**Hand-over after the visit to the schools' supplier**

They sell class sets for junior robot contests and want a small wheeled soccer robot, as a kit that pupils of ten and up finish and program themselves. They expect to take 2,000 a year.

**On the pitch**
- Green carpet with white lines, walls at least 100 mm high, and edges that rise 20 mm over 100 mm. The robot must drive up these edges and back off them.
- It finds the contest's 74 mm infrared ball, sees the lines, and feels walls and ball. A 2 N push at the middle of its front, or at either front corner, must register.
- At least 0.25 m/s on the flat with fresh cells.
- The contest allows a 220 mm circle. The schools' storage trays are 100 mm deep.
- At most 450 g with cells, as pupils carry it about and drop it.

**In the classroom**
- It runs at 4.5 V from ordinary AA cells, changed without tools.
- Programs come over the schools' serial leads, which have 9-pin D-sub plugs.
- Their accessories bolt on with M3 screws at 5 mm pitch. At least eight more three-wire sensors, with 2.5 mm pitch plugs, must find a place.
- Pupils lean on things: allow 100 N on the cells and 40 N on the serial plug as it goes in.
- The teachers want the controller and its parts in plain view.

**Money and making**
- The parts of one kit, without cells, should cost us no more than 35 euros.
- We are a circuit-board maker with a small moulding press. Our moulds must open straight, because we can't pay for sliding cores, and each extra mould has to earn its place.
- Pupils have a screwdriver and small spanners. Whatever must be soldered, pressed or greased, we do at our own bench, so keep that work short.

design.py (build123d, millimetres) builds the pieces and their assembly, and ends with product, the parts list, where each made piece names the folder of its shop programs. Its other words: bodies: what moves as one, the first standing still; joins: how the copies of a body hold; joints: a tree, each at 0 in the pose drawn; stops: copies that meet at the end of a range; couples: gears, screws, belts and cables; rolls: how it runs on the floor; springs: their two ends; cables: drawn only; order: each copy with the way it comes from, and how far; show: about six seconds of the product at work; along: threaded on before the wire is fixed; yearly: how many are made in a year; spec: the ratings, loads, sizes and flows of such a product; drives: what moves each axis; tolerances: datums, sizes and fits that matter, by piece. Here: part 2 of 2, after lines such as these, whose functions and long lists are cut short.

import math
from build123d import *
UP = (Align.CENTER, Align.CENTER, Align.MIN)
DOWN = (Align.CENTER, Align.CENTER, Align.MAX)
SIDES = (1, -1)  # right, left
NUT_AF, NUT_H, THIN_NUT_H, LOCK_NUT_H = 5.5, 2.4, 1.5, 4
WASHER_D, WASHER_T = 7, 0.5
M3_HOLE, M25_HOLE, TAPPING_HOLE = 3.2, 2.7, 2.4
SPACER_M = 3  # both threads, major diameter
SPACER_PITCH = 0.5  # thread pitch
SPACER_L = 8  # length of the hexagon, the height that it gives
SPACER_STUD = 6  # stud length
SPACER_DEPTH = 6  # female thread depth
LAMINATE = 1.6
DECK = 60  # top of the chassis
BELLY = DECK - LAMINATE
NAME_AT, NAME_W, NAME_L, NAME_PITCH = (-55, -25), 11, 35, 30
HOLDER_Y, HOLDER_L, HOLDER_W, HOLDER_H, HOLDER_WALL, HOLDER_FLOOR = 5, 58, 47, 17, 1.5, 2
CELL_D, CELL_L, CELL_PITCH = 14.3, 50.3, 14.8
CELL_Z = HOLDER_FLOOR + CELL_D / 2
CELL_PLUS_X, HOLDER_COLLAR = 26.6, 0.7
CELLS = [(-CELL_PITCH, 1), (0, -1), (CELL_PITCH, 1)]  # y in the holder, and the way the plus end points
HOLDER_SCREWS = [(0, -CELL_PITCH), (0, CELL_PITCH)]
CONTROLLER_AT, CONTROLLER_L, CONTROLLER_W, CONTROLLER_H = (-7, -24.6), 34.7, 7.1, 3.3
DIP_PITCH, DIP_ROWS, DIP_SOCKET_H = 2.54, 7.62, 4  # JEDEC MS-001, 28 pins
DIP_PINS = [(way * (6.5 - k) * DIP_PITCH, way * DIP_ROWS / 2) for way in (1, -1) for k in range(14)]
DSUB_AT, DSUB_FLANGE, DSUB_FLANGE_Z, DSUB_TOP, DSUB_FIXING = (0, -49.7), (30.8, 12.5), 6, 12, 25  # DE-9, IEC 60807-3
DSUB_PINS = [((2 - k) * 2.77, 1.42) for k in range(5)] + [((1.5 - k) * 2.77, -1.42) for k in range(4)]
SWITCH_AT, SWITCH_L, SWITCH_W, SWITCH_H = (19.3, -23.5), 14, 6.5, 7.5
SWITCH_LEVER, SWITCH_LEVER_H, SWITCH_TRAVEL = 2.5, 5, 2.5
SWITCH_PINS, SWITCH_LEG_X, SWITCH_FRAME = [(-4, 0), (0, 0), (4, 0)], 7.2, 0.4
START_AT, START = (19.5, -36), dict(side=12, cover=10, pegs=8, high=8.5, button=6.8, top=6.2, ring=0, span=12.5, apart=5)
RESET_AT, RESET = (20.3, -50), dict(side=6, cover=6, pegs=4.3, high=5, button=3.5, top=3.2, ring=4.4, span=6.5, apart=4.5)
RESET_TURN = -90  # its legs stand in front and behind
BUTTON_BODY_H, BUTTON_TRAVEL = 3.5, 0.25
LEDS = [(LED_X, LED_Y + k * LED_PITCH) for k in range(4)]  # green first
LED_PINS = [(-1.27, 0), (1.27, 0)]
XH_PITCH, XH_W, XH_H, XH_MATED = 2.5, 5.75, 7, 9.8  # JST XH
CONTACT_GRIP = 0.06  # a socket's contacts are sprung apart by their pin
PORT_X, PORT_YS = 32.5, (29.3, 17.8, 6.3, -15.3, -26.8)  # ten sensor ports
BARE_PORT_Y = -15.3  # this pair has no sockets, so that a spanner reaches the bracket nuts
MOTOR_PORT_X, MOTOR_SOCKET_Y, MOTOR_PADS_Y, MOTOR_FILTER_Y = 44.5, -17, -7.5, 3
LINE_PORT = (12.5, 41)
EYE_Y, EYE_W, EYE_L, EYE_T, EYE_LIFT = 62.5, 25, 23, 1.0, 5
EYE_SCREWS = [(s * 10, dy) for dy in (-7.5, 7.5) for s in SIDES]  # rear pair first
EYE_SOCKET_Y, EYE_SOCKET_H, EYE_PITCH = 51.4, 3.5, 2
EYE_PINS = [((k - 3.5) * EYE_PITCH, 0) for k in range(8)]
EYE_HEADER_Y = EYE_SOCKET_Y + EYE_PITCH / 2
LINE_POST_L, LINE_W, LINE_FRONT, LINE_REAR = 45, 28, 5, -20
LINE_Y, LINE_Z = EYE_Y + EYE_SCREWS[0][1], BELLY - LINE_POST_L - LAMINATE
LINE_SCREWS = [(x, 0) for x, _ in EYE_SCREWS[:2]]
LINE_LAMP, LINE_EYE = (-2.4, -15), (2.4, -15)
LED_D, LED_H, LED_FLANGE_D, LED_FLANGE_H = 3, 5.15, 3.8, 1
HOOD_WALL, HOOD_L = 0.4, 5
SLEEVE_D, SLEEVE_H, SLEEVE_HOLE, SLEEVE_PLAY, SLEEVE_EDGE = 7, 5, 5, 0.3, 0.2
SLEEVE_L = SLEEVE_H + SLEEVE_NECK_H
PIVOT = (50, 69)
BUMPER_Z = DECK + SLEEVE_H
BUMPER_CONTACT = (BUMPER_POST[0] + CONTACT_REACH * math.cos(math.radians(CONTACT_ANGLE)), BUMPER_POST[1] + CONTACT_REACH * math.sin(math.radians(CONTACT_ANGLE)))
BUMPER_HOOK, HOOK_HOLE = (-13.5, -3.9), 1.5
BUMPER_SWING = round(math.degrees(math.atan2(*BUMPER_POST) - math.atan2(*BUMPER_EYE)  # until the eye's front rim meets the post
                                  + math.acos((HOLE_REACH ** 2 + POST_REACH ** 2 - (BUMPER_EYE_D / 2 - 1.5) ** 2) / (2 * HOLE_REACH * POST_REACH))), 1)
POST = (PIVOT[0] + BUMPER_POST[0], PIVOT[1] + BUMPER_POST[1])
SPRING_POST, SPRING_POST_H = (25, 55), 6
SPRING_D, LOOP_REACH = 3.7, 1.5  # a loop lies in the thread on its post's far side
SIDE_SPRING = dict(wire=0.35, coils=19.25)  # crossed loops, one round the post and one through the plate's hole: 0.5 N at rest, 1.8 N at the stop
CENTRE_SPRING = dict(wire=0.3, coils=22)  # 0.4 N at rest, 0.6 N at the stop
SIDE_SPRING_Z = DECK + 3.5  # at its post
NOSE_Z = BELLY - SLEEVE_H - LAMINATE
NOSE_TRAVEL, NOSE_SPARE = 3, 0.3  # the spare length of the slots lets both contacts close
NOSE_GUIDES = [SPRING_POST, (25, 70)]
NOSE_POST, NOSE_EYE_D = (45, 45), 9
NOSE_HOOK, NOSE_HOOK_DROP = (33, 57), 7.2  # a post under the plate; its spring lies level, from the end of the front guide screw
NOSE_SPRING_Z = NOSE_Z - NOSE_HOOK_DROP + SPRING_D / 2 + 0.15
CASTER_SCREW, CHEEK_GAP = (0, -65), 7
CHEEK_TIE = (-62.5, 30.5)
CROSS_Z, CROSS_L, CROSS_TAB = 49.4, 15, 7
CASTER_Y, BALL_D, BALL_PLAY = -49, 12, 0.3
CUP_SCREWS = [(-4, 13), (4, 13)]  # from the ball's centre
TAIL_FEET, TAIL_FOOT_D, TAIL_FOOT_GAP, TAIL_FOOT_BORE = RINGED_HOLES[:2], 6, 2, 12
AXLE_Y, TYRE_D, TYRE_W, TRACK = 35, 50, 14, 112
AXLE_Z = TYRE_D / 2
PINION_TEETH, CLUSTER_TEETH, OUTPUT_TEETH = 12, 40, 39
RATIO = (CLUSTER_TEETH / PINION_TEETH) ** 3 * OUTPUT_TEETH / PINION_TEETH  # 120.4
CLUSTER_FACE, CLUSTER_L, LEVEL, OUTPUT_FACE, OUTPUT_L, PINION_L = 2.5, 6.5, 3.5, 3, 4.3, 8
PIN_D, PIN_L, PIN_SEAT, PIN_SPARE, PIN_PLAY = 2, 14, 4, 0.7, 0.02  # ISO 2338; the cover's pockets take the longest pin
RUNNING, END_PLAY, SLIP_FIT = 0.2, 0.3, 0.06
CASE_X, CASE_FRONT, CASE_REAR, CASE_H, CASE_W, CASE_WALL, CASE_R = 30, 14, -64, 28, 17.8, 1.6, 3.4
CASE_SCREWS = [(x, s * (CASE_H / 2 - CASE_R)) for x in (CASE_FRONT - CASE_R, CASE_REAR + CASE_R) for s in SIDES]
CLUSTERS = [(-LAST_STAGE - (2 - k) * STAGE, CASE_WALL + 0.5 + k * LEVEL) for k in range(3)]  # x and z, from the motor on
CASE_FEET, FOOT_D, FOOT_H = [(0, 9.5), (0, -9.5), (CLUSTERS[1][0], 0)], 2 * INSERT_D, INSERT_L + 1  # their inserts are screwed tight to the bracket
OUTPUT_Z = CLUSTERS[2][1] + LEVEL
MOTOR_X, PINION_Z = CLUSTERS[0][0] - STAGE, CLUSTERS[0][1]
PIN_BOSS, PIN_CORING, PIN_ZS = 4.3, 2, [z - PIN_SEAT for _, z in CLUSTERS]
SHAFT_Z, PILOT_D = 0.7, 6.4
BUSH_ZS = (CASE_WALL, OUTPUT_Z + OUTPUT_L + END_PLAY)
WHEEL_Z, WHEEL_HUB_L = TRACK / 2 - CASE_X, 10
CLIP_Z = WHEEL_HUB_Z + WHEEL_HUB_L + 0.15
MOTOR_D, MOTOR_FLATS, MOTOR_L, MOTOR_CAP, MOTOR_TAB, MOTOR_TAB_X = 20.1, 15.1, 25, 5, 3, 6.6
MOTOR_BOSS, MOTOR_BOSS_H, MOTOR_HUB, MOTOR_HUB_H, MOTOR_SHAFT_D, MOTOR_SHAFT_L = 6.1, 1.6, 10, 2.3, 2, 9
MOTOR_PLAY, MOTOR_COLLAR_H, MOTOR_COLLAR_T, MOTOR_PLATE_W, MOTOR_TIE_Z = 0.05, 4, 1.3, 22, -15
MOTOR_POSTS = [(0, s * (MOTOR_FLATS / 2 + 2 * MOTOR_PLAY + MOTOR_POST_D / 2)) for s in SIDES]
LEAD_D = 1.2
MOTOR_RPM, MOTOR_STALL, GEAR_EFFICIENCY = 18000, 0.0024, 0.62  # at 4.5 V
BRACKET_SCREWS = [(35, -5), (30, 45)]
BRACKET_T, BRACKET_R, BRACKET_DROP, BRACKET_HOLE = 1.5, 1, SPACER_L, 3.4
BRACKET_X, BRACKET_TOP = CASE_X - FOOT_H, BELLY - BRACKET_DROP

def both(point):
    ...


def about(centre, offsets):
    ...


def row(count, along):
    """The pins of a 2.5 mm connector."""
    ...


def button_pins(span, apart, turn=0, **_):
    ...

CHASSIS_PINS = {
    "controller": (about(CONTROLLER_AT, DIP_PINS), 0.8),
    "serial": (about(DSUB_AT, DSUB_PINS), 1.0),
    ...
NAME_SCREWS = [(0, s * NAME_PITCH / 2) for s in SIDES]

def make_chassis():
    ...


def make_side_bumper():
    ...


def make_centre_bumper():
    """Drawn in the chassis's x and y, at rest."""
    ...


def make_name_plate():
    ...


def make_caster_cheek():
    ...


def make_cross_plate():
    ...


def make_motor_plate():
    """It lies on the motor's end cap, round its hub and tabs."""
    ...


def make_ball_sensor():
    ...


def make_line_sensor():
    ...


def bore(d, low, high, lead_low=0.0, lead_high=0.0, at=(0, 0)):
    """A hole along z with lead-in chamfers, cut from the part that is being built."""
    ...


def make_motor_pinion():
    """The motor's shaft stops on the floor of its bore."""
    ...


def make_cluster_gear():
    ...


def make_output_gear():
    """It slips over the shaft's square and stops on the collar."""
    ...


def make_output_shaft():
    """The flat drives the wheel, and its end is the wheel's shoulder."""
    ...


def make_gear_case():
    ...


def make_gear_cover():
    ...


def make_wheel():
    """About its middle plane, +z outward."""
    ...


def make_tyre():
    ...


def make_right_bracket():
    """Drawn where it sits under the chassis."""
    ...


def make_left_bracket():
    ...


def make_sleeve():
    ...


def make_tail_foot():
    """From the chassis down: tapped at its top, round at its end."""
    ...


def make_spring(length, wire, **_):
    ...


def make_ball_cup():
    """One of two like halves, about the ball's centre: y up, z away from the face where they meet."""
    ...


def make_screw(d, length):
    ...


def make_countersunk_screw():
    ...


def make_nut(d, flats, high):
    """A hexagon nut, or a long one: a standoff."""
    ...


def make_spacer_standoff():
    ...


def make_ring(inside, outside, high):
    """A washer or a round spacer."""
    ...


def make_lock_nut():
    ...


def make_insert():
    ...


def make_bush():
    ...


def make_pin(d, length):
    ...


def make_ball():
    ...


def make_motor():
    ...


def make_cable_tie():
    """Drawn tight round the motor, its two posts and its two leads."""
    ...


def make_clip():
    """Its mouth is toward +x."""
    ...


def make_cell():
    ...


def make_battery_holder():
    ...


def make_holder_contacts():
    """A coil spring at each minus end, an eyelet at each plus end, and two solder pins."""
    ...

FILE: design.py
def make_controller():
    with BuildPart() as chip:
        with Locations((0, 0, 0.4)):
            Box(CONTROLLER_L, CONTROLLER_W, CONTROLLER_H, align=UP)
        chamfer(chip.edges().group_by(Axis.Z)[-1], 0.3)
        bore(2.4, CONTROLLER_H - 0.3, CONTROLLER_H + 1, at=(CONTROLLER_L / 2, 0))
    return chip.part


def make_controller_leads():
    with BuildPart() as leads:
        with Locations(*[Location((x, y, 0), (0, 0, 0 if y > 0 else 180)) for x, y in DIP_PINS]):
            Box(0.5, 0.25, 3, align=DOWN)
            Box(1.4, 0.25, 2.2, align=UP)
            with Locations((0, 0, 2.2)):
                Box(1.4, (DIP_ROWS - CONTROLLER_W) / 2, 0.25, align=(Align.CENTER, Align.MAX, Align.MAX))
    return leads.part


def make_controller_socket():
    with BuildPart() as socket:
        Box(14 * DIP_PITCH, DIP_ROWS + DIP_PITCH, DIP_SOCKET_H, align=UP)
        with Locations((-8, 0), (8, 0)):
            Box(13, 4, DIP_SOCKET_H, align=UP, mode=Mode.SUBTRACT)
        with Locations(*DIP_PINS):
            Box(0.5, 0.25, 3, align=DOWN)
            with Locations((0, 0, DIP_SOCKET_H)):
                Box(0.5, 0.25 - CONTACT_GRIP, 3.2, align=DOWN, mode=Mode.SUBTRACT)
    return socket.part


def dsub_section(less, z):
    """The D of a size E socket, drawn in by less."""
    wide, high = 17.4 / 2 - less, 7.9 / 2 - less
    narrow = wide - 2 * high * math.tan(math.radians(10))
    with BuildSketch(Plane.XY.offset(z), mode=Mode.PRIVATE) as section:
        Polygon((-narrow, -high), (narrow, -high), (wide, high), (-wide, high), align=None)
        fillet(section.vertices(), 2.6 - less)
    return section.sketch


def make_serial_shell():
    fixings = both((DSUB_FIXING / 2, 0))
    with BuildPart() as shell:
        with BuildSketch(Plane.XY.offset(DSUB_FLANGE_Z)):
            RectangleRounded(*DSUB_FLANGE, 1.2)
        extrude(amount=-0.8)
        extrude(dsub_section(-0.7, DSUB_FLANGE_Z), 0.7, taper=40)
        extrude(dsub_section(0, DSUB_FLANGE_Z), DSUB_TOP - DSUB_FLANGE_Z - 0.3)
        extrude(dsub_section(0.4, 0), DSUB_TOP, mode=Mode.SUBTRACT)
        with Locations(*fixings):  # riveted posts with board locks
            Cylinder(2.3, DSUB_FLANGE_Z + 0.5, align=UP)
            Cylinder(1.5, 3.2, align=DOWN)
            with Locations((0, 0, DSUB_FLANGE_Z + 0.5)):
                Cylinder(1.5, 0.4, align=DOWN, mode=Mode.SUBTRACT)
                Box(0.6, 3, 1, rotation=(0, 0, -30), align=DOWN, mode=Mode.SUBTRACT)
    return shell.part


def make_serial_insert():
    with BuildPart() as insert:
        extrude(dsub_section(-1.2, 0), DSUB_FLANGE_Z - 0.8)
        extrude(dsub_section(0.4, 0), DSUB_TOP)
        with Locations(*DSUB_PINS):
            Cylinder(0.3, 3.2, align=DOWN)
            with Locations((0, 0, DSUB_TOP)):
                Cylinder(0.7, 5, align=DOWN, mode=Mode.SUBTRACT)
    return insert.part


def make_power_switch():
    with BuildPart() as switch:
        with Locations((0, 0, SWITCH_H)):
            Box(SWITCH_L, SWITCH_W, SWITCH_H - 3, align=DOWN)
        fillet(switch.edges().filter_by(Axis.X).group_by(Axis.Z)[-1], 0.6)
        Box(SWITCH_L - 1.5, SWITCH_W - 2, 3, align=UP)
        with Locations((0, 0, SWITCH_H)):
            Box(SWITCH_LEVER + SWITCH_TRAVEL, SWITCH_LEVER + 0.2, 2, align=DOWN, mode=Mode.SUBTRACT)
            with Locations(*both((3.8, 0))):
                Cylinder(0.8, 1, align=DOWN, mode=Mode.SUBTRACT)
        with Locations(*[Location((s * SWITCH_L / 2, 0, SWITCH_H), (0, 0, 90 + 90 * s)) for s in SIDES]):  # a split tab is staked into each end
            Box(3.6, 2.4, 0.5, align=DOWN, mode=Mode.SUBTRACT)
            with Locations(*[Location((0.9, s * 0.45, 0), (0, 0, 30 * s)) for s in SIDES]):
                Box(1.5, SWITCH_FRAME, 0.5, align=DOWN)
        with Locations(*[(x, y, SWITCH_H - 0.5) for x, y in both((SWITCH_LEG_X, 0))]):  # the frame's legs
            Box(SWITCH_FRAME, 1, SWITCH_H - 0.5 + 3.2, align=DOWN)
        with Locations(*SWITCH_PINS):
            Box(1, 0.4, 3.2, align=DOWN)
    return switch.part


def make_switch_lever():
    with BuildPart() as lever:
        with Locations((-SWITCH_TRAVEL / 2, 0, SWITCH_H - 1.95)):
            Box(SWITCH_LEVER, SWITCH_LEVER, SWITCH_LEVER_H + 1.95, align=UP)
        with Locations((-SWITCH_TRAVEL / 2, 0, SWITCH_H + SWITCH_LEVER_H)):  # ribs for the finger
            with GridLocations(0.7, 0, 3, 1):
                Box(0.3, SWITCH_LEVER, 0.3, align=DOWN, mode=Mode.SUBTRACT)
    return lever.part


def make_button_body(side, cover, pegs, button, **_):
    with BuildPart() as body:
        with BuildSketch():
            RectangleRounded(side, side, 0.05 * side)
        extrude(amount=BUTTON_BODY_H)
        with Locations((0, 0, BUTTON_BODY_H)):  # the cover's bed
            Box(cover, cover, 0.3, align=DOWN, mode=Mode.SUBTRACT)
        with GridLocations(pegs, pegs, 2, 2):
            Cylinder(0.6, BUTTON_BODY_H + 0.3, align=UP)  # pegs rivet the cover on
        bore(button + 0.2, BUTTON_BODY_H - 1.2 - BUTTON_TRAVEL, BUTTON_BODY_H)
    return body.part


def make_button_metal(side, cover, pegs, button, ring, span, apart, **_):
    """The steel cover and the four legs."""
    with BuildPart() as metal:
        with BuildSketch(Plane.XY.offset(BUTTON_BODY_H)):
            RectangleRounded(cover, cover, 0.4)
            with GridLocations(pegs, pegs, 2, 2):
                Circle(0.6, mode=Mode.SUBTRACT)
        extrude(amount=-0.3)
        if ring:  # a collar drawn up round the button
            with Locations((0, 0, BUTTON_BODY_H)):
                Cone(ring / 2 + 0.2, ring / 2, 0.2, align=UP)
        bore(button + 0.2, 0, BUTTON_BODY_H + 1)
        with Locations(*[(x, y, 1.5) for x, y in button_pins(span, apart)]):
            Box(span - side, 0.7, 4.7, align=DOWN)
    return metal.part


def make_button(high, button, top, **_):
    with BuildPart() as cap:
        with Locations((0, 0, high)):
            Cone(button / 2, top / 2, high - BUTTON_BODY_H + 1.2, align=DOWN)
        fillet(cap.edges().group_by(Axis.Z)[-1], 0.3)
    return cap.part


def make_led():
    """An LED or a phototransistor, 3 mm."""
    with BuildPart() as led:
        Cylinder(LED_D / 2, LED_H, align=UP)
        fillet(led.edges().group_by(Axis.Z)[-1], 1.45)
        Cylinder(LED_FLANGE_D / 2, LED_FLANGE_H, align=UP)
        with Locations(*LED_PINS):
            Box(0.5, 0.5, 4, align=DOWN)
    return led.part


def make_eye_socket():
    with BuildPart() as socket:
        Box(8 * EYE_PITCH, 2 * EYE_PITCH, EYE_SOCKET_H, align=UP)
        with GridLocations(EYE_PITCH, EYE_PITCH, 8, 2):
            Box(0.5, 0.2, 2.6, align=DOWN)
            with Locations((0, 0, EYE_SOCKET_H)):
                Box(0.5, 0.5, 3, align=DOWN, mode=Mode.SUBTRACT)
    return socket.part


def make_eye_header():
    """Its bar hangs from z = 0, under the ball sensor."""
    bar = EYE_LIFT - EYE_SOCKET_H
    with BuildPart() as header:
        Box(8 * EYE_PITCH, EYE_PITCH, bar, align=DOWN)
        with Locations(*[(x, y, EYE_T + 0.3) for x, y in EYE_PINS]):
            Box(0.5, 0.5, EYE_T + 0.3 + bar + 2.8, align=DOWN)
    return header.part


def plug_section(count):
    """An XH plug's section, with the two ribs that key it."""
    with BuildSketch(mode=Mode.PRIVATE) as section:
        Rectangle((count - 1) * XH_PITCH + 3.2, 4.1)
        with Locations(*both(((count - 1) * XH_PITCH / 2, 2.4))):
            Rectangle(1, 1)
    return section.sketch


def make_socket(count):
    with BuildPart() as socket:
        Box((count - 1) * XH_PITCH + 4.9, XH_W, XH_H, align=UP)
        extrude(Plane.XY.offset(2) * plug_section(count), XH_H, mode=Mode.SUBTRACT)
        with Locations(*[(x, y, -3.2) for x, y in row(count, (1, 0))]):
            Box(0.64, 0.64, 9.5, align=UP)
    return socket.part


def make_plug(count):
    with BuildPart() as plug:
        extrude(Plane.XY.offset(2) * plug_section(count), XH_MATED - 2)
        with Locations((0, 0, XH_MATED)):
            Box((count - 1) * XH_PITCH + 4.8, 4.1, 0.9, align=DOWN)
        with Locations(*row(count, (1, 0))):
            Box(0.64 - CONTACT_GRIP, 0.64 - CONTACT_GRIP, 6.5, align=UP, mode=Mode.SUBTRACT)
            with Locations((0, 0, XH_MATED)):
                Box(1.6, 1.6, 1, align=DOWN, mode=Mode.SUBTRACT)
    return plug.part


# ---------------------------------------------------------------- places

def upright(points, z):
    return [Location((x, y, z)) for x, y in points]


def hanging(points, z, turn=0):
    return [Location((x, y, z), (180, 0, turn)) for x, y in points]


def across(points, x, way=1):
    """Places at (y, z) whose z points along way x."""
    return [Plane((x, y, z), x_dir=(0, 1, 0), z_dir=(way, 0, 0)).location for y, z in points]


def in_drives(points, z, over=False):
    """Places in the right gear case, then in the left one, which is the same turned over."""
    return [across([(AXLE_Y, AXLE_Z)], s * CASE_X, s)[0] * Location((x, y, z), (180 * over, 0, 0)) for s in SIDES for x, y in points]


def spring_ends(post, anchor, beyond):
    """From the far side of the post to beyond the other anchor's centre, on the right and on the left."""
    way = (Vector(anchor) - Vector(post)).normalized()
    return [[Vector(s * p.X, p.Y, p.Z) for p in (Vector(post) - way * LOOP_REACH, Vector(anchor) + way * beyond)] for s in SIDES]


def spring_places(ends):
    """The first loop lies level."""
    return [Plane(start, x_dir=(end - start).cross(Vector(0, 0, 1)), z_dir=end - start).location for start, end in ends]


AXLE, MOTOR_AT = [(0, 0)], [(MOTOR_X, 0)]
CONTACTS = both(about(PIVOT, [BUMPER_CONTACT])[0])
BRACKET_POINTS = both(BRACKET_SCREWS[0]) + both(BRACKET_SCREWS[1])
GUIDE_POINTS = both(NOSE_GUIDES[0]) + both(NOSE_GUIDES[1])
EYE_POINTS, LINE_POINTS = about((0, EYE_Y), EYE_SCREWS), about((0, LINE_Y), LINE_SCREWS)
CUP_POINTS = about((CASTER_Y, BALL_D / 2), CUP_SCREWS)
CHEEK_OUT = CHEEK_GAP / 2 + LAMINATE
SIDE_SPRINGS = spring_ends((*SPRING_POST, SIDE_SPRING_Z), (*about(PIVOT, [BUMPER_HOOK])[0], BUMPER_Z + LAMINATE / 2), (SIDE_SPRING["wire"] - HOOK_HOLE) / 2)
CENTRE_SPRINGS = spring_ends((*NOSE_GUIDES[1], NOSE_SPRING_Z), (*NOSE_HOOK, NOSE_SPRING_Z), LOOP_REACH)
SIDE_SPRING_L, CENTRE_SPRING_L = ((end - start).length for start, end in (SIDE_SPRINGS[0], CENTRE_SPRINGS[0]))
LAMP_POINT, SENSOR_POINT = about((0, LINE_Y), [LINE_LAMP, LINE_EYE])
MOTOR_SOCKETS = hanging(both((MOTOR_PORT_X, MOTOR_SOCKET_Y)), BELLY, 90)
SENSOR_SOCKETS = hanging([LINE_PORT], BELLY) + upright([(0, LINE_Y)], LINE_Z + LAMINATE)
PORT_SOCKETS = [Location((s * PORT_X, y, DECK), (0, 0, 90 * s)) for y in PORT_YS if y != BARE_PORT_Y for s in SIDES]

FASTENERS = {  # piece: {what it serves: places}
    "Screw M3x6": {"contact": hanging(CONTACTS, BUMPER_Z), "case": in_drives(CASE_FEET, -FOOT_H - BRACKET_T, over=True), "bracket": hanging(BRACKET_POINTS, BRACKET_TOP - BRACKET_T)},
    "Screw M3x12": {"pivot": hanging(both(PIVOT), BELLY), "hook": hanging(both(NOSE_HOOK), NOSE_Z - NOSE_HOOK_DROP), "foot": upright(TAIL_FEET, DECK)},
    "Screw M3x16": {"post": hanging(both(POST), BELLY), "nose post": hanging(both(NOSE_POST), NOSE_Z - 2 * SLEEVE_PLAY), "cup": across(CUP_POINTS, -CHEEK_OUT, -1),
                    "tie": across([CHEEK_TIE], -CHEEK_OUT, -1)},
    "Screw M3x20": {"spring post": upright(both(SPRING_POST), DECK + SPRING_POST_H), "guide": upright(both(NOSE_GUIDES[1]), DECK), "caster": hanging([CASTER_SCREW], CROSS_Z)},
    "Screw M2.5x6": {"name": upright(about(NAME_AT, NAME_SCREWS), DECK + LAMINATE), "line": hanging(LINE_POINTS, LINE_Z)},
    "Screw M2.5x12": {"eye": upright(EYE_POINTS, DECK + EYE_LIFT + EYE_T)},
    "Tapping screw": {"cover": in_drives(CASE_SCREWS, CASE_W), "motor": in_drives(about(MOTOR_AT[0], MOTOR_POSTS), -MOTOR_L - LAMINATE, over=True)},
    "Nut M3": {"contact": upright(CONTACTS, BUMPER_Z + LAMINATE + WASHER_T), "pivot": upright(both(PIVOT), DECK + SLEEVE_L + WASHER_T),
               "bracket": upright(BRACKET_POINTS, DECK + WASHER_T), "caster": upright([CASTER_SCREW], DECK + WASHER_T),
               "nose post": upright(both(NOSE_POST), DECK + WASHER_T), "nose post below": hanging(both(NOSE_POST), BELLY),
               "guide": hanging(GUIDE_POINTS[2:], BELLY - SLEEVE_L - WASHER_T)},
    "Thin nut M3": {"post": upright(both(POST), DECK), "spring post": upright(both(SPRING_POST), DECK),
                    "hook below": hanging(both(NOSE_HOOK), NOSE_Z), "hook": upright(both(NOSE_HOOK), NOSE_Z + LAMINATE)},
    "Lock nut M3": {"spring": hanging(GUIDE_POINTS[2:], NOSE_Z - NOSE_HOOK_DROP),  # keeps the centre spring's loop on its screw
                    "guide": hanging(GUIDE_POINTS[:2], BELLY - SLEEVE_L - WASHER_T), "holder": hanging(about((0, HOLDER_Y), HOLDER_SCREWS), BELLY),
                    "cup": across(CUP_POINTS, CHEEK_OUT), "tie": across([CHEEK_TIE], CHEEK_OUT)},
    "Nut M2.5": {"name": hanging(about(NAME_AT, NAME_SCREWS), BELLY), "eye": hanging(EYE_POINTS[2:], BELLY)},
    "Washer M3": {"contact": upright(CONTACTS, BUMPER_Z + LAMINATE), "pivot": upright(both(PIVOT), DECK + SLEEVE_L), "bracket": upright(BRACKET_POINTS, DECK),
                  "caster": upright([CASTER_SCREW], DECK), "nose post": upright(both(NOSE_POST), DECK), "guide": hanging(GUIDE_POINTS, BELLY - SLEEVE_L)},
}


def fitted(piece, shape):
    return [place * shape for places in FASTENERS[piece].values() for place in places]


def serving(piece, use):
    """The names of those copies of a fastener that serve one use."""
    uses = [u for u, places in FASTENERS[piece].items() for _ in places]
    return [f"{piece}-{k + 1}" for k, u in enumerate(uses) if u == use]


if __name__ == "__main__":
    def each(places, shape):
        return [place * shape for place in places]

    holder_at, controller_at = Location((0, HOLDER_Y, DECK)), Location((*CONTROLLER_AT, DECK + DIP_SOCKET_H))
    reset_at = Location((*RESET_AT, DECK), (0, 0, RESET_TURN))
    gear, pin, led = make_cluster_gear(), make_pin(PIN_D, PIN_L), make_led()
    assembly = Compound(children=[
        Location((0, 0, BELLY)) * make_chassis(),  # Chassis-1
        Location((*NAME_AT, DECK)) * make_name_plate(),  # Name plate-1
        holder_at * make_battery_holder(),  # Battery holder-1
        holder_at * make_holder_contacts(),  # Holder contacts-1
        *each([holder_at * Location((way * (CELL_PLUS_X - CELL_L), y, CELL_Z), (0, 90 * way, 0)) for y, way in CELLS], make_cell()),  # Cell
        *each(upright(about((0, HOLDER_Y), HOLDER_SCREWS), DECK + HOLDER_FLOOR - 0.05), make_countersunk_screw()),  # Holder screw
        Location((*CONTROLLER_AT, DECK)) * make_controller_socket(),  # Controller socket-1
        controller_at * make_controller(),  # Controller-1
        controller_at * make_controller_leads(),  # Controller leads-1
        Location((*DSUB_AT, DECK)) * make_serial_shell(),  # Serial socket shell-1
        Location((*DSUB_AT, DECK)) * make_serial_insert(),  # Serial socket insert-1
        Location((*SWITCH_AT, DECK)) * make_power_switch(),  # Power switch-1
        Location((*SWITCH_AT, DECK)) * make_switch_lever(),  # Power switch lever-1
        Location((*START_AT, DECK)) * make_button_body(**START),  # Start switch-1
        Location((*START_AT, DECK)) * make_button_metal(**START),  # Start switch cover-1
        Location((*START_AT, DECK)) * make_button(**START),  # Start button-1
        reset_at * make_button_body(**RESET),  # Reset switch-1
        reset_at * make_button_metal(**RESET),  # Reset switch cover-1
        reset_at * make_button(**RESET),  # Reset button-1
        *each(upright(LEDS[:1], DECK), led),  # Green LED
        *each(upright(LEDS[1:], DECK), led),  # Red LED
        *each(MOTOR_SOCKETS, make_socket(2)),  # Motor socket
        *each(MOTOR_SOCKETS, make_plug(2)),  # Motor plug
        *each(SENSOR_SOCKETS + PORT_SOCKETS, make_socket(3)),  # Sensor socket
        *each(SENSOR_SOCKETS, make_plug(3)),  # Sensor plug
        Location((0, EYE_SOCKET_Y, DECK)) * make_eye_socket(),  # Module socket-1
        Location((0, EYE_HEADER_Y, DECK + EYE_LIFT)) * make_eye_header(),  # Module header-1
        Location((0, EYE_Y, DECK + EYE_LIFT)) * make_ball_sensor(),  # Ball sensor-1
        *each(upright(EYE_POINTS, DECK), make_ring(M25_HOLE, 5, EYE_LIFT)),  # Module spacer
        *each(hanging(LINE_POINTS, BELLY), make_nut(2.5, 5, LINE_POST_L)),  # Sensor post
        Location((0, LINE_Y, LINE_Z)) * make_line_sensor(),  # Line sensor-1
        *each(hanging([LAMP_POINT], LINE_Z, 90), led),  # Line LED
        *each(hanging([SENSOR_POINT], LINE_Z, 90), led),  # Phototransistor
        *each(hanging([SENSOR_POINT], LINE_Z - LED_FLANGE_H), make_ring(LED_D, LED_D + 2 * HOOD_WALL, HOOD_L)),  # Sensor hood
        *each([Location((*PIVOT, BUMPER_Z)), Location((-PIVOT[0], PIVOT[1], BUMPER_Z + LAMINATE), (0, 180, 0))], make_side_bumper()),  # Side bumper
        Location((0, 0, NOSE_Z)) * make_centre_bumper(),  # Centre bumper-1
        *each(upright(both(PIVOT), DECK) + hanging(GUIDE_POINTS, BELLY), make_sleeve()),  # Sleeve
        *each(spring_places(SIDE_SPRINGS), make_spring(SIDE_SPRING_L, **SIDE_SPRING)),  # Side spring
        *each(spring_places(CENTRE_SPRINGS), make_spring(CENTRE_SPRING_L, **CENTRE_SPRING)),  # Centre spring
        *each(across([(0, 0)], CHEEK_GAP / 2) + across([(0, 0)], -CHEEK_OUT), make_caster_cheek()),  # Caster cheek
        Location((*CASTER_SCREW, CROSS_Z)) * make_cross_plate(),  # Cross plate-1
        *each(across([CHEEK_TIE], -CHEEK_GAP / 2), make_ring(M3_HOLE, 6, CHEEK_GAP)),  # Caster spacer
        *each([Plane((0, CASTER_Y, BALL_D / 2), x_dir=(0, s, 0), z_dir=(s, 0, 0)).location for s in SIDES], make_ball_cup()),  # Ball cup
        Location((0, CASTER_Y, BALL_D / 2)) * make_ball(),  # Caster ball-1
        *each(hanging(TAIL_FEET, BELLY), make_tail_foot()),  # Tail foot
        *each(hanging(BRACKET_POINTS, BELLY), make_spacer_standoff()),  # Bracket spacer
        Location() * make_right_bracket(),  # Right bracket-1
        Location() * make_left_bracket(),  # Left bracket-1
        *each(in_drives(AXLE, 0), make_gear_case()),  # Gear case
        *each(in_drives(AXLE, 0), make_gear_cover()),  # Gear cover
        *each(in_drives(CASE_FEET, -FOOT_H, over=True), make_insert()),  # Case insert
        *each([place for z in BUSH_ZS for place in in_drives(AXLE, z)], make_bush()),  # Axle bush
        *each(in_drives(MOTOR_AT, 0), make_motor()),  # Motor
        *each(in_drives(MOTOR_AT, -MOTOR_L - MOTOR_HUB_H), make_pin(MOTOR_SHAFT_D, MOTOR_HUB_H + MOTOR_L + MOTOR_SHAFT_L)),  # Motor shaft
        *each(in_drives(MOTOR_AT, -MOTOR_L - LAMINATE), make_motor_plate()),  # Motor plate
        *each(in_drives(MOTOR_AT, MOTOR_TIE_Z), make_cable_tie()),  # Cable tie
        *each(in_drives(MOTOR_AT, PINION_Z), make_motor_pinion()),  # Motor pinion
        *[place * pin for (x, _), z in zip(CLUSTERS, PIN_ZS) for place in in_drives([(x, 0)], z)],  # Gear pin
        *[place * gear for x, z in CLUSTERS for place in in_drives([(x, 0)], z + END_PLAY / 2)],  # Cluster gear
        *each(in_drives(AXLE, OUTPUT_Z + END_PLAY / 2), make_output_gear()),  # Output gear
        *each(in_drives(AXLE, SHAFT_Z), make_output_shaft()),  # Output shaft
        *each(in_drives(AXLE, CLIP_Z), make_clip()),  # Axle clip
        *each(in_drives(AXLE, WHEEL_Z), make_wheel()),  # Wheel
        *each(in_drives(AXLE, WHEEL_Z), make_tyre()),  # Tyre
        *fitted("Screw M3x6", make_screw(3, 6)),  # Screw M3x6
        *fitted("Screw M3x12", make_screw(3, 12)),  # Screw M3x12
        *fitted("Screw M3x16", make_screw(3, 16)),  # Screw M3x16
        *fitted("Screw M3x20", make_screw(3, 20)),  # Screw M3x20
        *fitted("Tapping screw", make_screw(2.2, 9.5)),  # Tapping screw
        *fitted("Screw M2.5x6", make_screw(2.5, 6)),  # Screw M2.5x6
        *fitted("Screw M2.5x12", make_screw(2.5, 12)),  # Screw M2.5x12
        *fitted("Nut M3", make_nut(3, NUT_AF, NUT_H)),  # Nut M3
        *fitted("Thin nut M3", make_nut(3, NUT_AF, THIN_NUT_H)),  # Thin nut M3
        *fitted("Lock nut M3", make_lock_nut()),  # Lock nut M3
        *fitted("Nut M2.5", make_nut(2.5, 5, 2)),  # Nut M2.5
        *fitted("Washer M3", make_ring(M3_HOLE, WASHER_D, WASHER_T)),  # Washer M3
    ])


# ---------------------------------------------------------------- product

def made(folder, material, finish, **more):
    return {"folder": folder, "material": material, "finish": finish, **more}


def bought(name, material, finish, grams, **more):
    return {"bought": name, "material": material, "finish": finish, "grams": grams, **more}


def tapped(d, pitch, start, end):
    return {"male": False, "d": d, "pitch": pitch, "from": start, "to": end}


def all_of(piece, *numbers):
    return [f"{piece}-{n}" for n in numbers]


def put(copies, way, travel=30):
    return {"put": [copies] if isinstance(copies, str) else copies, "from": list(way), "travel": travel}


ABOVE, BELOW, RIGHT, LEFT = (0, 0, 1), (0, 0, -1), (1, 0, 0), (-1, 0, 0)
HANDS = (("right", 1, 1), ("left", -1, 2))  # name, side, number of its copies


def drive_steps(hand, s, n):
    """One drive with its bracket and wheel, built on the bench one part at a time; it goes up on its spacers' studs."""
    def own(piece, use):
        copies = serving(piece, use)
        return copies[(n - 1) * len(copies) // 2:n * len(copies) // 2]

    out, back, rear = (s, 0, 0), (-s, 0, 0), (0, -1, 0)
    return [
        {"group": f"{hand} motor", "steps": [{"put": [f"Motor-{n}", f"Motor shaft-{n}"]}, put(f"Motor pinion-{n}", out)]},
        {"group": f"{hand} cover", "steps": [{"put": [f"Gear cover-{n}"]}, put(f"Axle bush-{n + 2}", back)]},
        {"group": f"{hand} gear motor", "steps": [
            {"put": [f"Gear case-{n}"]}, put(all_of("Case insert", 3 * n - 2, 3 * n - 1, 3 * n), back), put(f"Axle bush-{n}", out), put(all_of("Gear pin", n, n + 2, n + 4), out),
            put(f"@{hand} motor", back, 40), put(f"Motor plate-{n}", back), put(own("Tapping screw", "motor"), back), {"put": [f"Cable tie-{n}"], "in_place": "tied"},
            put(f"Output shaft-{n}", out, 40), *[put(f"Cluster gear-{n + 2 * k}", out) for k in range(3)], put(f"Output gear-{n}", out),
            put(f"@{hand} cover", out), put(own("Tapping screw", "cover"), out)]},
        {"group": f"{hand} wheel", "steps": [{"put": [f"Wheel-{n}"]}, put(f"Tyre-{n}", out)]},
        {"group": f"{hand} drive", "steps": [
            {"put": [f"{hand.capitalize()} bracket-1"]}, put(all_of("Bracket spacer", n, n + 2), ABOVE), put(serving("Screw M3x6", "bracket")[n - 1::2], BELOW, 50),
            put(f"@{hand} gear motor", out, 60), put(own("Screw M3x6", "case"), back), put(f"@{hand} wheel", out), put(f"Axle clip-{n}", rear, 6)]},
        put(f"@{hand} drive", BELOW, 70),
    ]


def nutted(use, way=ABOVE):
    return [put(serving("Washer M3", use), way), put(serving("Nut M3", use), way)]


def motor_leads(s):
    """From the motor's front and rear tab round the plate, along the can, under the tie, and over the gear case into the plug."""
    y, back, over, leads = AXLE_Y + MOTOR_X, CASE_X - MOTOR_L, AXLE_Z + CASE_H / 2 + 3.5, []
    for colour, way, (px, py) in zip(("red", "black"), (1, -1), CHASSIS_PINS[f"motor socket {s}"][0]):
        side = y + way * (MOTOR_D + LEAD_D) / 2
        through = [*[((back - MOTOR_TAB + 0.3, y + way * out, AXLE_Z), (0, way, 0)) for out in (MOTOR_TAB_X + 0.2, MOTOR_PLATE_W / 2 - 1)],
                   ((back + 1, y + way * (MOTOR_PLATE_W / 2 + 2), AXLE_Z), (1, 0, 0)),
                   ((CASE_X + MOTOR_TIE_Z - 2, side, AXLE_Z), (1, 0, 0)), ((CASE_X + MOTOR_TIE_Z + 4, side, AXLE_Z), (1, 0, 0)), ((CASE_X - 6, side, AXLE_Z + 9), (0, 0, 1)),
                   ((CASE_X + 6, py, over), (1, 0, 0)), ((abs(px), py, BELLY - XH_MATED + 1), (0, 0, 1))]
        leads.append({"d": LEAD_D, "finish": f"{colour} plastic", "through": [["frame", [s * at[0], *at[1:]], [s * along[0], *along[1:]]] for at, along in through]})
    return leads


HOLDER_NAME = "battery holder 3 x AA, 58 x 47 x 17, solder pins, 4.5 V"
CONTROLLER_NAME = "microcontroller PIC18F26Q10, DIP-28"
SERIAL_NAME = "D-sub socket DE-9, upright, with board locks"
SWITCH_NAME = "slide switch SPDT, 14 x 6.5, 2.5 mm travel, 3 A"
START_NAME = "tact push switch, 12 square, 8.5 high, steel cover, 2.6 N"
RESET_NAME = "tact push switch, 6 square, 5 high, steel cover, 1.6 N"
MOTOR_NAME = "small brushed DC motor 130, 4.5 V, 18000 rpm, stall 1.25 A and 2.4 mN m"
RED = "#b3141f plastic"

product = {
    "name": "Soccer robot",
    "yearly": 2000,
    "pieces": {
        "Chassis": made("chassis", "FR4", RED),
        "Side bumper": made("side_bumper", "FR4", "#d81e2a plastic"),
        "Centre bumper": made("centre_bumper", "FR4", RED),
        "Name plate": made("name_plate", "FR4", "white plastic"),
        "Caster cheek": made("caster_cheek", "FR4", RED),
        "Cross plate": made("cross_plate", "FR4", RED),
        "Motor plate": made("motor_plate", "FR4", RED),
        "Ball sensor": made("ball_sensor", "FR4", "white plastic"),
        "Line sensor": made("line_sensor", "FR4", RED),
        "Sleeve": made("sleeve", "brass C360", "brass"),
        "Side spring": made("side_spring", "stainless steel 304", "stainless steel"),
        "Centre spring": made("centre_spring", "stainless steel 304", "stainless steel"),
        "Ball cup": made("ball_cup", "acetal (POM)", "white plastic"),
        "Tail foot": made("tail_foot", "acetal (POM)", "white plastic", threads=[tapped(3, 0.5, [0, 0, 0], [0, 0, TAIL_FOOT_BORE])]),
        "Right bracket": made("right_bracket", "steel S355MC", "zinc steel"),
        "Left bracket": made("left_bracket", "steel S355MC", "zinc steel"),
        "Gear case": made("gear_case", "ABS", "dark grey plastic"),
        "Gear cover": made("gear_cover", "ABS", "dark grey plastic"),
        "Motor pinion": made("motor_pinion", "acetal (POM)", "white plastic"),
        "Cluster gear": made("cluster_gear", "acetal (POM)", "white plastic"),
        "Output gear": made("output_gear", "acetal (POM)", "white plastic"),
        "Output shaft": made("output_shaft", "stainless steel 303, cold-drawn", "stainless steel"),
        "Wheel": made("wheel", "ABS", "#e0a820 plastic"),
        "Tyre": made("tyre", "rubber NR", "black rubber"),
        "Motor": bought(MOTOR_NAME, "steel", "zinc steel", 16.6),
        "Motor shaft": bought(MOTOR_NAME, "steel", "steel", 0.8),
        "Battery holder": bought(HOLDER_NAME, "PP", "black plastic", 11),
        "Holder contacts": bought(HOLDER_NAME, "spring steel, nickel plated", "nickel", 1.5, flexible=True),
        "Cell": {"bought": "CELL AA", "finish": "#d9dbe0 paint", "grams": 23},
        "Controller": bought(CONTROLLER_NAME, "epoxy", "black plastic", 1.7),
        "Controller leads": bought(CONTROLLER_NAME, "copper", "tin", 0.28),
        "Controller socket": bought("IC socket DIP-28, 7.62 mm rows", "PBT-GF30", "black plastic", 1.5),
        "Serial socket shell": bought(SERIAL_NAME, "steel", "nickel", 4.5),
        "Serial socket insert": bought(SERIAL_NAME, "PBT-GF30", "black plastic", 2.5),
        "Power switch": bought(SWITCH_NAME, "steel", "nickel", 1.5),
        "Power switch lever": bought(SWITCH_NAME, "acetal (POM)", "black plastic", 0.1),
        "Start switch": bought(START_NAME, "PA6", "black plastic", 0.6),
        "Start switch cover": bought(START_NAME, "steel", "nickel", 0.2),
        "Start button": bought(START_NAME, "acetal (POM)", "#f0566a plastic", 0.3),
        "Reset switch": bought(RESET_NAME, "PA6", "black plastic", 0.15),
        "Reset switch cover": bought(RESET_NAME, "steel", "nickel", 0.1),
        "Reset button": bought(RESET_NAME, "acetal (POM)", "black plastic", 0.03),
        "Green LED": {"bought": "LED 3", "finish": "#a6e05a plastic"},
        "Red LED": {"bought": "LED 3", "finish": "#e0141e plastic"},
        "Line LED": {"bought": "LED 3", "finish": "#e0141e plastic"},
        "Phototransistor": bought("phototransistor TEPT4400, 3 mm, for visible light", "epoxy", "clear", 0.1),
        "Sensor hood": bought("heat-shrink tube 4.8 to 2.4, black, cut 5 long", "PE", "black plastic", 0.02, flexible=True),
        "Motor socket": bought("JST XH header, 2 pins, 2.5 mm, 3 A", "PA6", "#efe9dc plastic", 0.25),
        "Motor plug": bought("JST XH plug, 2 crimp contacts, 3 A", "PA6", "white plastic", 0.25),
        "Sensor socket": bought("JST XH header, 3 pins, 2.5 mm, 3 A", "PA6", "#efe9dc plastic", 0.35),
        "Sensor plug": bought("JST XH plug, 3 crimp contacts, 3 A", "PA6", "white plastic", 0.35),
        "Module socket": bought("pin header, female 2x8, 2 mm pitch, 3.5 mm high", "PA6", "black plastic", 0.5),
        "Module header": bought("pin header 1x8, 2 mm pitch, straight", "PA6", "black plastic", 0.2),
        "Module spacer": bought("aluminium round spacer M2.5 x 5, plain, outside 5", "aluminium", "aluminium", 0.19),
        "Caster spacer": bought("aluminium round spacer M3 x 7, plain, outside 6", "aluminium", "aluminium", 0.38),
        "Bracket spacer": bought("male-female hexagon standoff M3 x 8 + 6, 5.5 across flats, brass", "brass", "nickel", 1.78,
                                 threads=[{**tapped(SPACER_M, SPACER_PITCH, [0, 0, -1.5 * SPACER_PITCH], [0, 0, -SPACER_STUD]), "male": True},
                                          tapped(SPACER_M, SPACER_PITCH, [0, 0, SPACER_L], [0, 0, SPACER_L - SPACER_DEPTH])]),
        "Sensor post": bought("hexagon standoff M2.5 x 45, female-female, 5 across flats, aluminium", "aluminium", "aluminium", 2.5,
                              threads=[tapped(2.5, 0.45, [0, 0, 0], [0, 0, 6]), tapped(2.5, 0.45, [0, 0, LINE_POST_L], [0, 0, LINE_POST_L - 6])]),
        "Axle bush": bought("sintered bronze bush 3 x 6 x 4", "sintered bronze SINT-A50, oil-soaked", "bronze", 0.56),
        "Case insert": {"bought": "INSERT M3x4"},
        "Caster ball": {"bought": "BALL 12"},
        "Gear pin": {"bought": "ISO2338 2x14"},
        "Axle clip": {"bought": "DIN6799 2.3"},
        "Cable tie": bought("cable tie 2.5 x 160, nylon, 80 N", "pa66", "white plastic", 0.3, flexible=True),
        "Tapping screw": {"bought": "TAPPING 2.2x9.5"},
        "Holder screw": {"bought": "ISO10642 M3x8"},
        **{f"Screw {size}": {"bought": f"ISO7045 {size}", "finish": "nickel", "grams": grams}
           for size, grams in (("M3x6", 0.64), ("M3x12", 0.9), ("M3x16", 1.08), ("M3x20", 1.26), ("M2.5x6", 0.44), ("M2.5x12", 0.62))},
        "Nut M3": {"bought": "ISO4032 M3", "finish": "nickel", "grams": 0.38},
        "Thin nut M3": {"bought": "ISO4035 M3", "finish": "nickel", "grams": 0.24},
        "Lock nut M3": {"bought": "ISO10511 M3", "finish": "nickel", "grams": 0.5},
        "Nut M2.5": {"bought": "ISO4032 M2.5", "finish": "nickel", "grams": 0.28},
        "Washer M3": {"bought": "ISO7089 M3", "finish": "nickel", "grams": 0.12},
    },
    "bodies": {
        "frame": ["Chassis-1"],
        **{f"{hand} wheel": [f"{piece}-{n}" for piece in ("Output shaft", "Output gear", "Wheel", "Tyre", "Axle clip")] for hand, _, n in HANDS},
        **{f"{hand} gear {k + 1}": [f"Cluster gear-{n + 2 * k}"] for hand, _, n in HANDS for k in range(3)},
        **{f"{hand} rotor": [f"Motor shaft-{n}", f"Motor pinion-{n}"] for hand, _, n in HANDS},
        **{f"{hand} bumper": [f"Side bumper-{n}", *[serving(piece, "contact")[n - 1] for piece in ("Screw M3x6", "Washer M3", "Nut M3")]] for hand, _, n in HANDS},
        "centre bumper": ["Centre bumper-1", *serving("Screw M3x12", "hook"), *serving("Thin nut M3", "hook below"), *serving("Thin nut M3", "hook")],
        "caster": ["Caster ball-1"],
        "power": ["Power switch lever-1"],
        "start": ["Start button-1"],
        "reset": ["Reset button-1"],
    },
    "joins": [
        *[[copy, "Chassis-1", "solder"] for copy in ("Holder contacts-1", "Controller socket-1", "Serial socket shell-1", "Power switch-1", "Start switch cover-1", "Reset switch cover-1",
                                                     "Green LED-1", *all_of("Red LED", 1, 2, 3), *all_of("Motor socket", 1, 2), "Sensor socket-1", *all_of("Sensor socket", *range(3, 11)), "Module socket-1")],
        *[[copy, "Line sensor-1", "solder"] for copy in ("Sensor socket-2", "Line LED-1", "Phototransistor-1")],
        ["Sensor hood-1", "Phototransistor-1", "press"],  # shrunk on
        ["Module header-1", "Ball sensor-1", "solder"],
        *[[f"Axle bush-{n + 2 * k}", f"{half}-{n}", "press"] for k, half in enumerate(("Gear case", "Gear cover")) for n in (1, 2)],
        *[[f"Motor pinion-{n}", f"Motor shaft-{n}", "press"] for n in (1, 2)],
        *[[f"Gear pin-{n + 2 * k}", f"Gear case-{n}", "press"] for n in (1, 2) for k in range(3)],
        *[[f"Case insert-{3 * n - k}", f"Gear case-{n}", "press"] for n in (1, 2) for k in range(3)],  # pressed in hot
        *[[f"Cable tie-{n}", f"Motor-{n}", "tie"] for n in (1, 2)],
        # The tyres are stretched over the wheels' beads
        *[[f"Tyre-{n}", f"Wheel-{n}", "press"] for n in (1, 2)],
        # Controller and plugs are held by sprung contacts, and pull out by hand
        ["Controller leads-1", "Controller socket-1", "press"],
        *[[f"{kind} plug-{n}", f"{kind} socket-{n}", "press"] for kind in ("Motor", "Sensor") for n in (1, 2)],
    ],
    "joints": [
        *[{"name": f"{hand} {part}", "type": "hinge", "on": "frame", "moves": f"{hand} {part}", "at": [s * (CASE_X + z), AXLE_Y + x, AXLE_Z], "axis": [-1, 0, 0]}
          for hand, s, _ in HANDS for part, x, z in (("wheel", 0, CASE_W), *[(f"gear {k + 1}", x, z + LEVEL) for k, (x, z) in enumerate(CLUSTERS)], ("rotor", MOTOR_X, 0))],
        *[{"name": f"{hand} bumper", "type": "hinge", "on": "frame", "moves": f"{hand} bumper", "at": [s * PIVOT[0], PIVOT[1], BUMPER_Z + LAMINATE / 2], "axis": [0, 0, -s],
           "range": [0, BUMPER_SWING]} for hand, s, _ in HANDS],
        {"name": "centre bumper", "type": "slide", "on": "frame", "moves": "centre bumper", "at": [0, NOSE_GUIDES[1][1], NOSE_Z + LAMINATE / 2], "axis": [0, -1, 0], "range": [0, NOSE_TRAVEL]},
        {"name": "caster", "type": "ball", "on": "frame", "moves": "caster", "at": [0, CASTER_Y, BALL_D / 2], "axis": [-1, 0, 0]},
        {"name": "power", "type": "slide", "on": "frame", "moves": "power", "at": [*SWITCH_AT, DECK + SWITCH_H], "axis": [1, 0, 0], "range": [0, SWITCH_TRAVEL]},
        *[{"name": name, "type": "slide", "on": "frame", "moves": name, "at": [*at, DECK + BUTTON_BODY_H], "axis": [0, 0, -1], "range": [0, BUTTON_TRAVEL]}
          for name, at in (("start", START_AT), ("reset", RESET_AT))],
    ],
    "stops": [
        *[{"joint": f"{hand} bumper", "at": 0, "between": [serving("Washer M3", "contact")[n - 1], serving("Screw M3x16", "post")[n - 1]]} for hand, _, n in HANDS],
        *[{"joint": f"{hand} bumper", "at": BUMPER_SWING, "between": [f"Side bumper-{n}", serving("Screw M3x16", "post")[n - 1]]} for hand, _, n in HANDS],
        {"joint": "centre bumper", "at": 0, "between": ["Centre bumper-1", serving("Screw M3x16", "nose post")[0]]},
        {"joint": "centre bumper", "at": NOSE_TRAVEL, "between": ["Centre bumper-1", "Sleeve-5"]},
    ],
    "couples": [couple for hand, _, n in HANDS for couple in (
        {"follows": f"{hand} gear 3", "drive": f"{hand} wheel", "ratio": -OUTPUT_TEETH / PINION_TEETH, "between": [f"Cluster gear-{n + 4}", f"Output gear-{n}"]},
        {"follows": f"{hand} gear 2", "drive": f"{hand} gear 3", "ratio": -CLUSTER_TEETH / PINION_TEETH, "between": [f"Cluster gear-{n + 2}", f"Cluster gear-{n + 4}"]},
        {"follows": f"{hand} gear 1", "drive": f"{hand} gear 2", "ratio": -CLUSTER_TEETH / PINION_TEETH, "between": [f"Cluster gear-{n}", f"Cluster gear-{n + 2}"]},
        {"follows": f"{hand} rotor", "drive": f"{hand} gear 1", "ratio": -CLUSTER_TEETH / PINION_TEETH, "between": [f"Motor pinion-{n}", f"Cluster gear-{n}"]})],
    "drives": [{"joint": f"{hand} wheel", "by": [f"Motor-{n}", f"Motor shaft-{n}"], "rated": round(MOTOR_STALL * RATIO * GEAR_EFFICIENCY / 4, 3),
                "peak": round(MOTOR_STALL * RATIO * GEAR_EFFICIENCY, 3), "speed": round(6 * MOTOR_RPM / RATIO)} for hand, _, n in HANDS],
    "rolls": {"along": [0, 1, 0], "wheels": [*[[f"{hand} wheel", f"Tyre-{n}"] for hand, _, n in HANDS], ["caster.turn", "Caster ball-1"]]},
    "springs": [{"copy": copy, "from": ["frame", list(start)], "to": [body, list(end)]} for copy, body, (start, end)
                in zip(all_of("Side spring", 1, 2) + all_of("Centre spring", 1, 2), ("right bumper", "left bumper", "centre bumper", "centre bumper"), SIDE_SPRINGS + CENTRE_SPRINGS)],
    # Motor rail: three AA cells, 4.5 V, through a resettable fuse (holds 1.5 A, trips at 3 A) and the 3 A slide switch; 1.8 A with both motors stalled. The switch stops everything.
    # Logic rail: step-up converter, 5 V, 0.15 A, for the controller, level shifter, LEDs and sensors; a resettable fuse ahead of it (0.3 A, 0.6 A) opens if a port is shorted.
    # Right and left motor: a full bridge each, of four MOSFETs (4 A), through a resettable fuse (0.5 A, 1 A), by two leads from a 3 A plug.
    # A motor takes 0.15 to 0.25 A in play, 0.41 A at its rated torque, and 0.75 to 1.05 A when stalled, on part-used to fresh cells.
    # The controller ramps each bridge's duty, 0.1 s between rest and full speed: that is 0.4 g, and the caster stays down to 0.53 g.
    # Ball sensor: input 1, through its header. Line sensor: input 2, by three leads.
    # Left, right and centre bumper: inputs 3, 4 and 5, through posts and springs; each contact opens when its plate is pushed.
    "cables": [
        *motor_leads(1), *motor_leads(-1),
        *[{"d": LEAD_D, "finish": f"{colour} plastic", "through": [["frame", [dx, LINE_Y, LINE_Z + LAMINATE + XH_MATED - 1], [0, 0, 1]],
                                                               ["frame", [LINE_PORT[0] + dx, LINE_PORT[1], BELLY - XH_MATED + 1], [0, 0, 1]]]}
          for colour, (dx, _) in zip(("white", "red", "black"), row(3, (1, 0)))],
    ],
    "order": [
        {"put": ["Chassis-1"]},
        put([*all_of("Motor socket", 1, 2), "Sensor socket-1"], BELOW),
        put(["Controller socket-1", "Module socket-1", "Green LED-1", *all_of("Red LED", 1, 2, 3), *all_of("Sensor socket", *range(3, 11))], ABOVE),
        put(["Serial socket shell-1", "Serial socket insert-1"], ABOVE),
        put(["Power switch-1", "Power switch lever-1"], ABOVE),
        put(["Start switch-1", "Start switch cover-1", "Start button-1"], ABOVE),
        put(["Reset switch-1", "Reset switch cover-1", "Reset button-1"], ABOVE),
        put(["Battery holder-1", "Holder contacts-1"], ABOVE), put(all_of("Holder screw", 1, 2), ABOVE), put(serving("Lock nut M3", "holder"), BELOW),
        put(["Controller-1", "Controller leads-1"], ABOVE),
        put("Name plate-1", ABOVE), put(serving("Screw M2.5x6", "name"), ABOVE), put(serving("Nut M2.5", "name"), BELOW),
        # ball sensor
        put(all_of("Module spacer", 1, 2, 3, 4), ABOVE),
        {"group": "ball sensor", "steps": [{"put": ["Ball sensor-1"]}, put("Module header-1", BELOW)]}, put("@ball sensor", ABOVE),
        put(serving("Screw M2.5x12", "eye"), ABOVE), put(serving("Nut M2.5", "eye"), BELOW), put(all_of("Sensor post", 1, 2), BELOW),
        # side bumpers
        put(serving("Screw M3x16", "post"), BELOW), put(serving("Thin nut M3", "post"), ABOVE),
        put(serving("Screw M3x12", "pivot"), BELOW), put(all_of("Sleeve", 1, 2), ABOVE),
        *[step for hand, _, n in HANDS for step in (
            {"group": f"{hand} bumper", "steps": [{"put": [f"Side bumper-{n}"]}, put(serving("Screw M3x6", "contact")[n - 1], BELOW),
                                                  put(serving("Washer M3", "contact")[n - 1], ABOVE), put(serving("Nut M3", "contact")[n - 1], ABOVE)]},
            put(f"@{hand} bumper", ABOVE))],
        *nutted("pivot"),
        # centre bumper
        put(serving("Nut M3", "nose post below"), BELOW), put(serving("Screw M3x16", "nose post"), BELOW), *nutted("nose post"),
        # a full loop passes no screw's head, so each spring is laid in first and its post goes through the loop
        put(serving("Thin nut M3", "spring post"), ABOVE), put("Side spring-1", (0.6, -0.8, 0), 4), put("Side spring-2", (-0.6, -0.8, 0), 4),
        put(serving("Screw M3x20", "spring post"), ABOVE), put(serving("Screw M3x20", "guide"), ABOVE),
        {"group": "centre bumper", "steps": [{"put": ["Centre bumper-1"]}, put(serving("Thin nut M3", "hook below"), BELOW), put(all_of("Centre spring", 1, 2), BELOW),
                                             put(serving("Screw M3x12", "hook"), BELOW), put(serving("Thin nut M3", "hook"), ABOVE)]},
        put(all_of("Sleeve", 3, 4, 5, 6), BELOW), {"put": ["@centre bumper"], "path": [[0, -2, 0], [0, 0, -60]]}, *nutted("guide", BELOW), put(serving("Lock nut M3", "guide"), BELOW),
        put(serving("Lock nut M3", "spring"), BELOW),  # once the centre springs' free loops are drawn over the guide screws' ends
        # drives
        *[step for hand in HANDS for step in drive_steps(*hand)], *nutted("bracket"),
        # caster
        {"group": "caster", "steps": [
            {"put": ["Caster cheek-2"]}, put("Cross plate-1", RIGHT), put("Ball cup-2", RIGHT), put("Caster ball-1", RIGHT), put("Ball cup-1", RIGHT),
            put("Caster cheek-1", RIGHT), put(serving("Screw M3x16", "cup"), LEFT), put(serving("Lock nut M3", "cup"), RIGHT)]},
        put("@caster", BELOW, 60), put(serving("Screw M3x20", "caster"), BELOW, 50), *nutted("caster"),
        put("Caster spacer-1", (0, -1, 0)), put(serving("Screw M3x16", "tie"), LEFT), put(serving("Lock nut M3", "tie"), RIGHT),
        put(all_of("Tail foot", 1, 2), BELOW, 60), put(serving("Screw M3x12", "foot"), ABOVE),
        # line sensor, leads and cells
        {"group": "line sensor", "steps": [{"put": ["Line sensor-1"]}, put("Sensor socket-2", ABOVE), put(["Line LED-1", "Phototransistor-1"], BELOW), put("Sensor hood-1", BELOW),
                                           put("Sensor plug-2", ABOVE)]},
        put("@line sensor", BELOW), put(serving("Screw M2.5x6", "line"), BELOW),
        put([*all_of("Motor plug", 1, 2), "Sensor plug-1"], BELOW, 7),
        {"put": ["Cell-1"], "path": [[-1, 0, 0], [0, 3, 2.4], [0, 0, 20]]}, {"put": ["Cell-3"], "path": [[-1, 0, 0], [0, -3, 2.4], [0, 0, 20]]},
        {"put": ["Cell-2"], "path": [[1, 0, 0], [0, 0, 20]]},
    ],
    "show": [
        {"move": {"start": BUTTON_TRAVEL}, "seconds": 0.3}, {"move": {"start": 0}, "light": True, "seconds": 0.3},
        {"move": {"roll": 250}, "seconds": 1.4},
        {"move": {"roll": 320, "centre bumper": NOSE_TRAVEL}, "seconds": 0.6},
        {"move": {"roll": 200, "centre bumper": 0}, "seconds": 0.8},
        {"move": {"roll": 240, "right bumper": BUMPER_SWING}, "seconds": 0.6},
        {"move": {"roll": 150, "right bumper": 0}, "seconds": 0.6},
        {"move": {"roll": 190, "left bumper": BUMPER_SWING}, "seconds": 0.6},
        {"move": {"roll": 0, "left bumper": 0}, "seconds": 1.0},
    ],
    # The pinion drives by its press fit alone, so its core pin is sized to keep the bore under the smallest shaft.
    "tolerances": {"Motor pinion": {"features": [{"at": [0, 0, PINION_L / 2], "size": [-0.04, 0.025]}]}},
    # The width is over the bumpers. The loads are a hand that leans on the cells, and one that pushes in the serial plug.
    "spec": {"size": [160, None, 80], "grams": 440, "volts": 4.5,
             "loads": [{"on": "Battery holder-1", "newtons": 100, "way": [0, 0, -1], "at": [0, HOLDER_Y, DECK + HOLDER_FLOOR]},
                       {"on": "Serial socket shell-1", "newtons": 40, "way": [0, 0, -1], "at": [*DSUB_AT, DECK + DSUB_FLANGE_Z]}]},
}
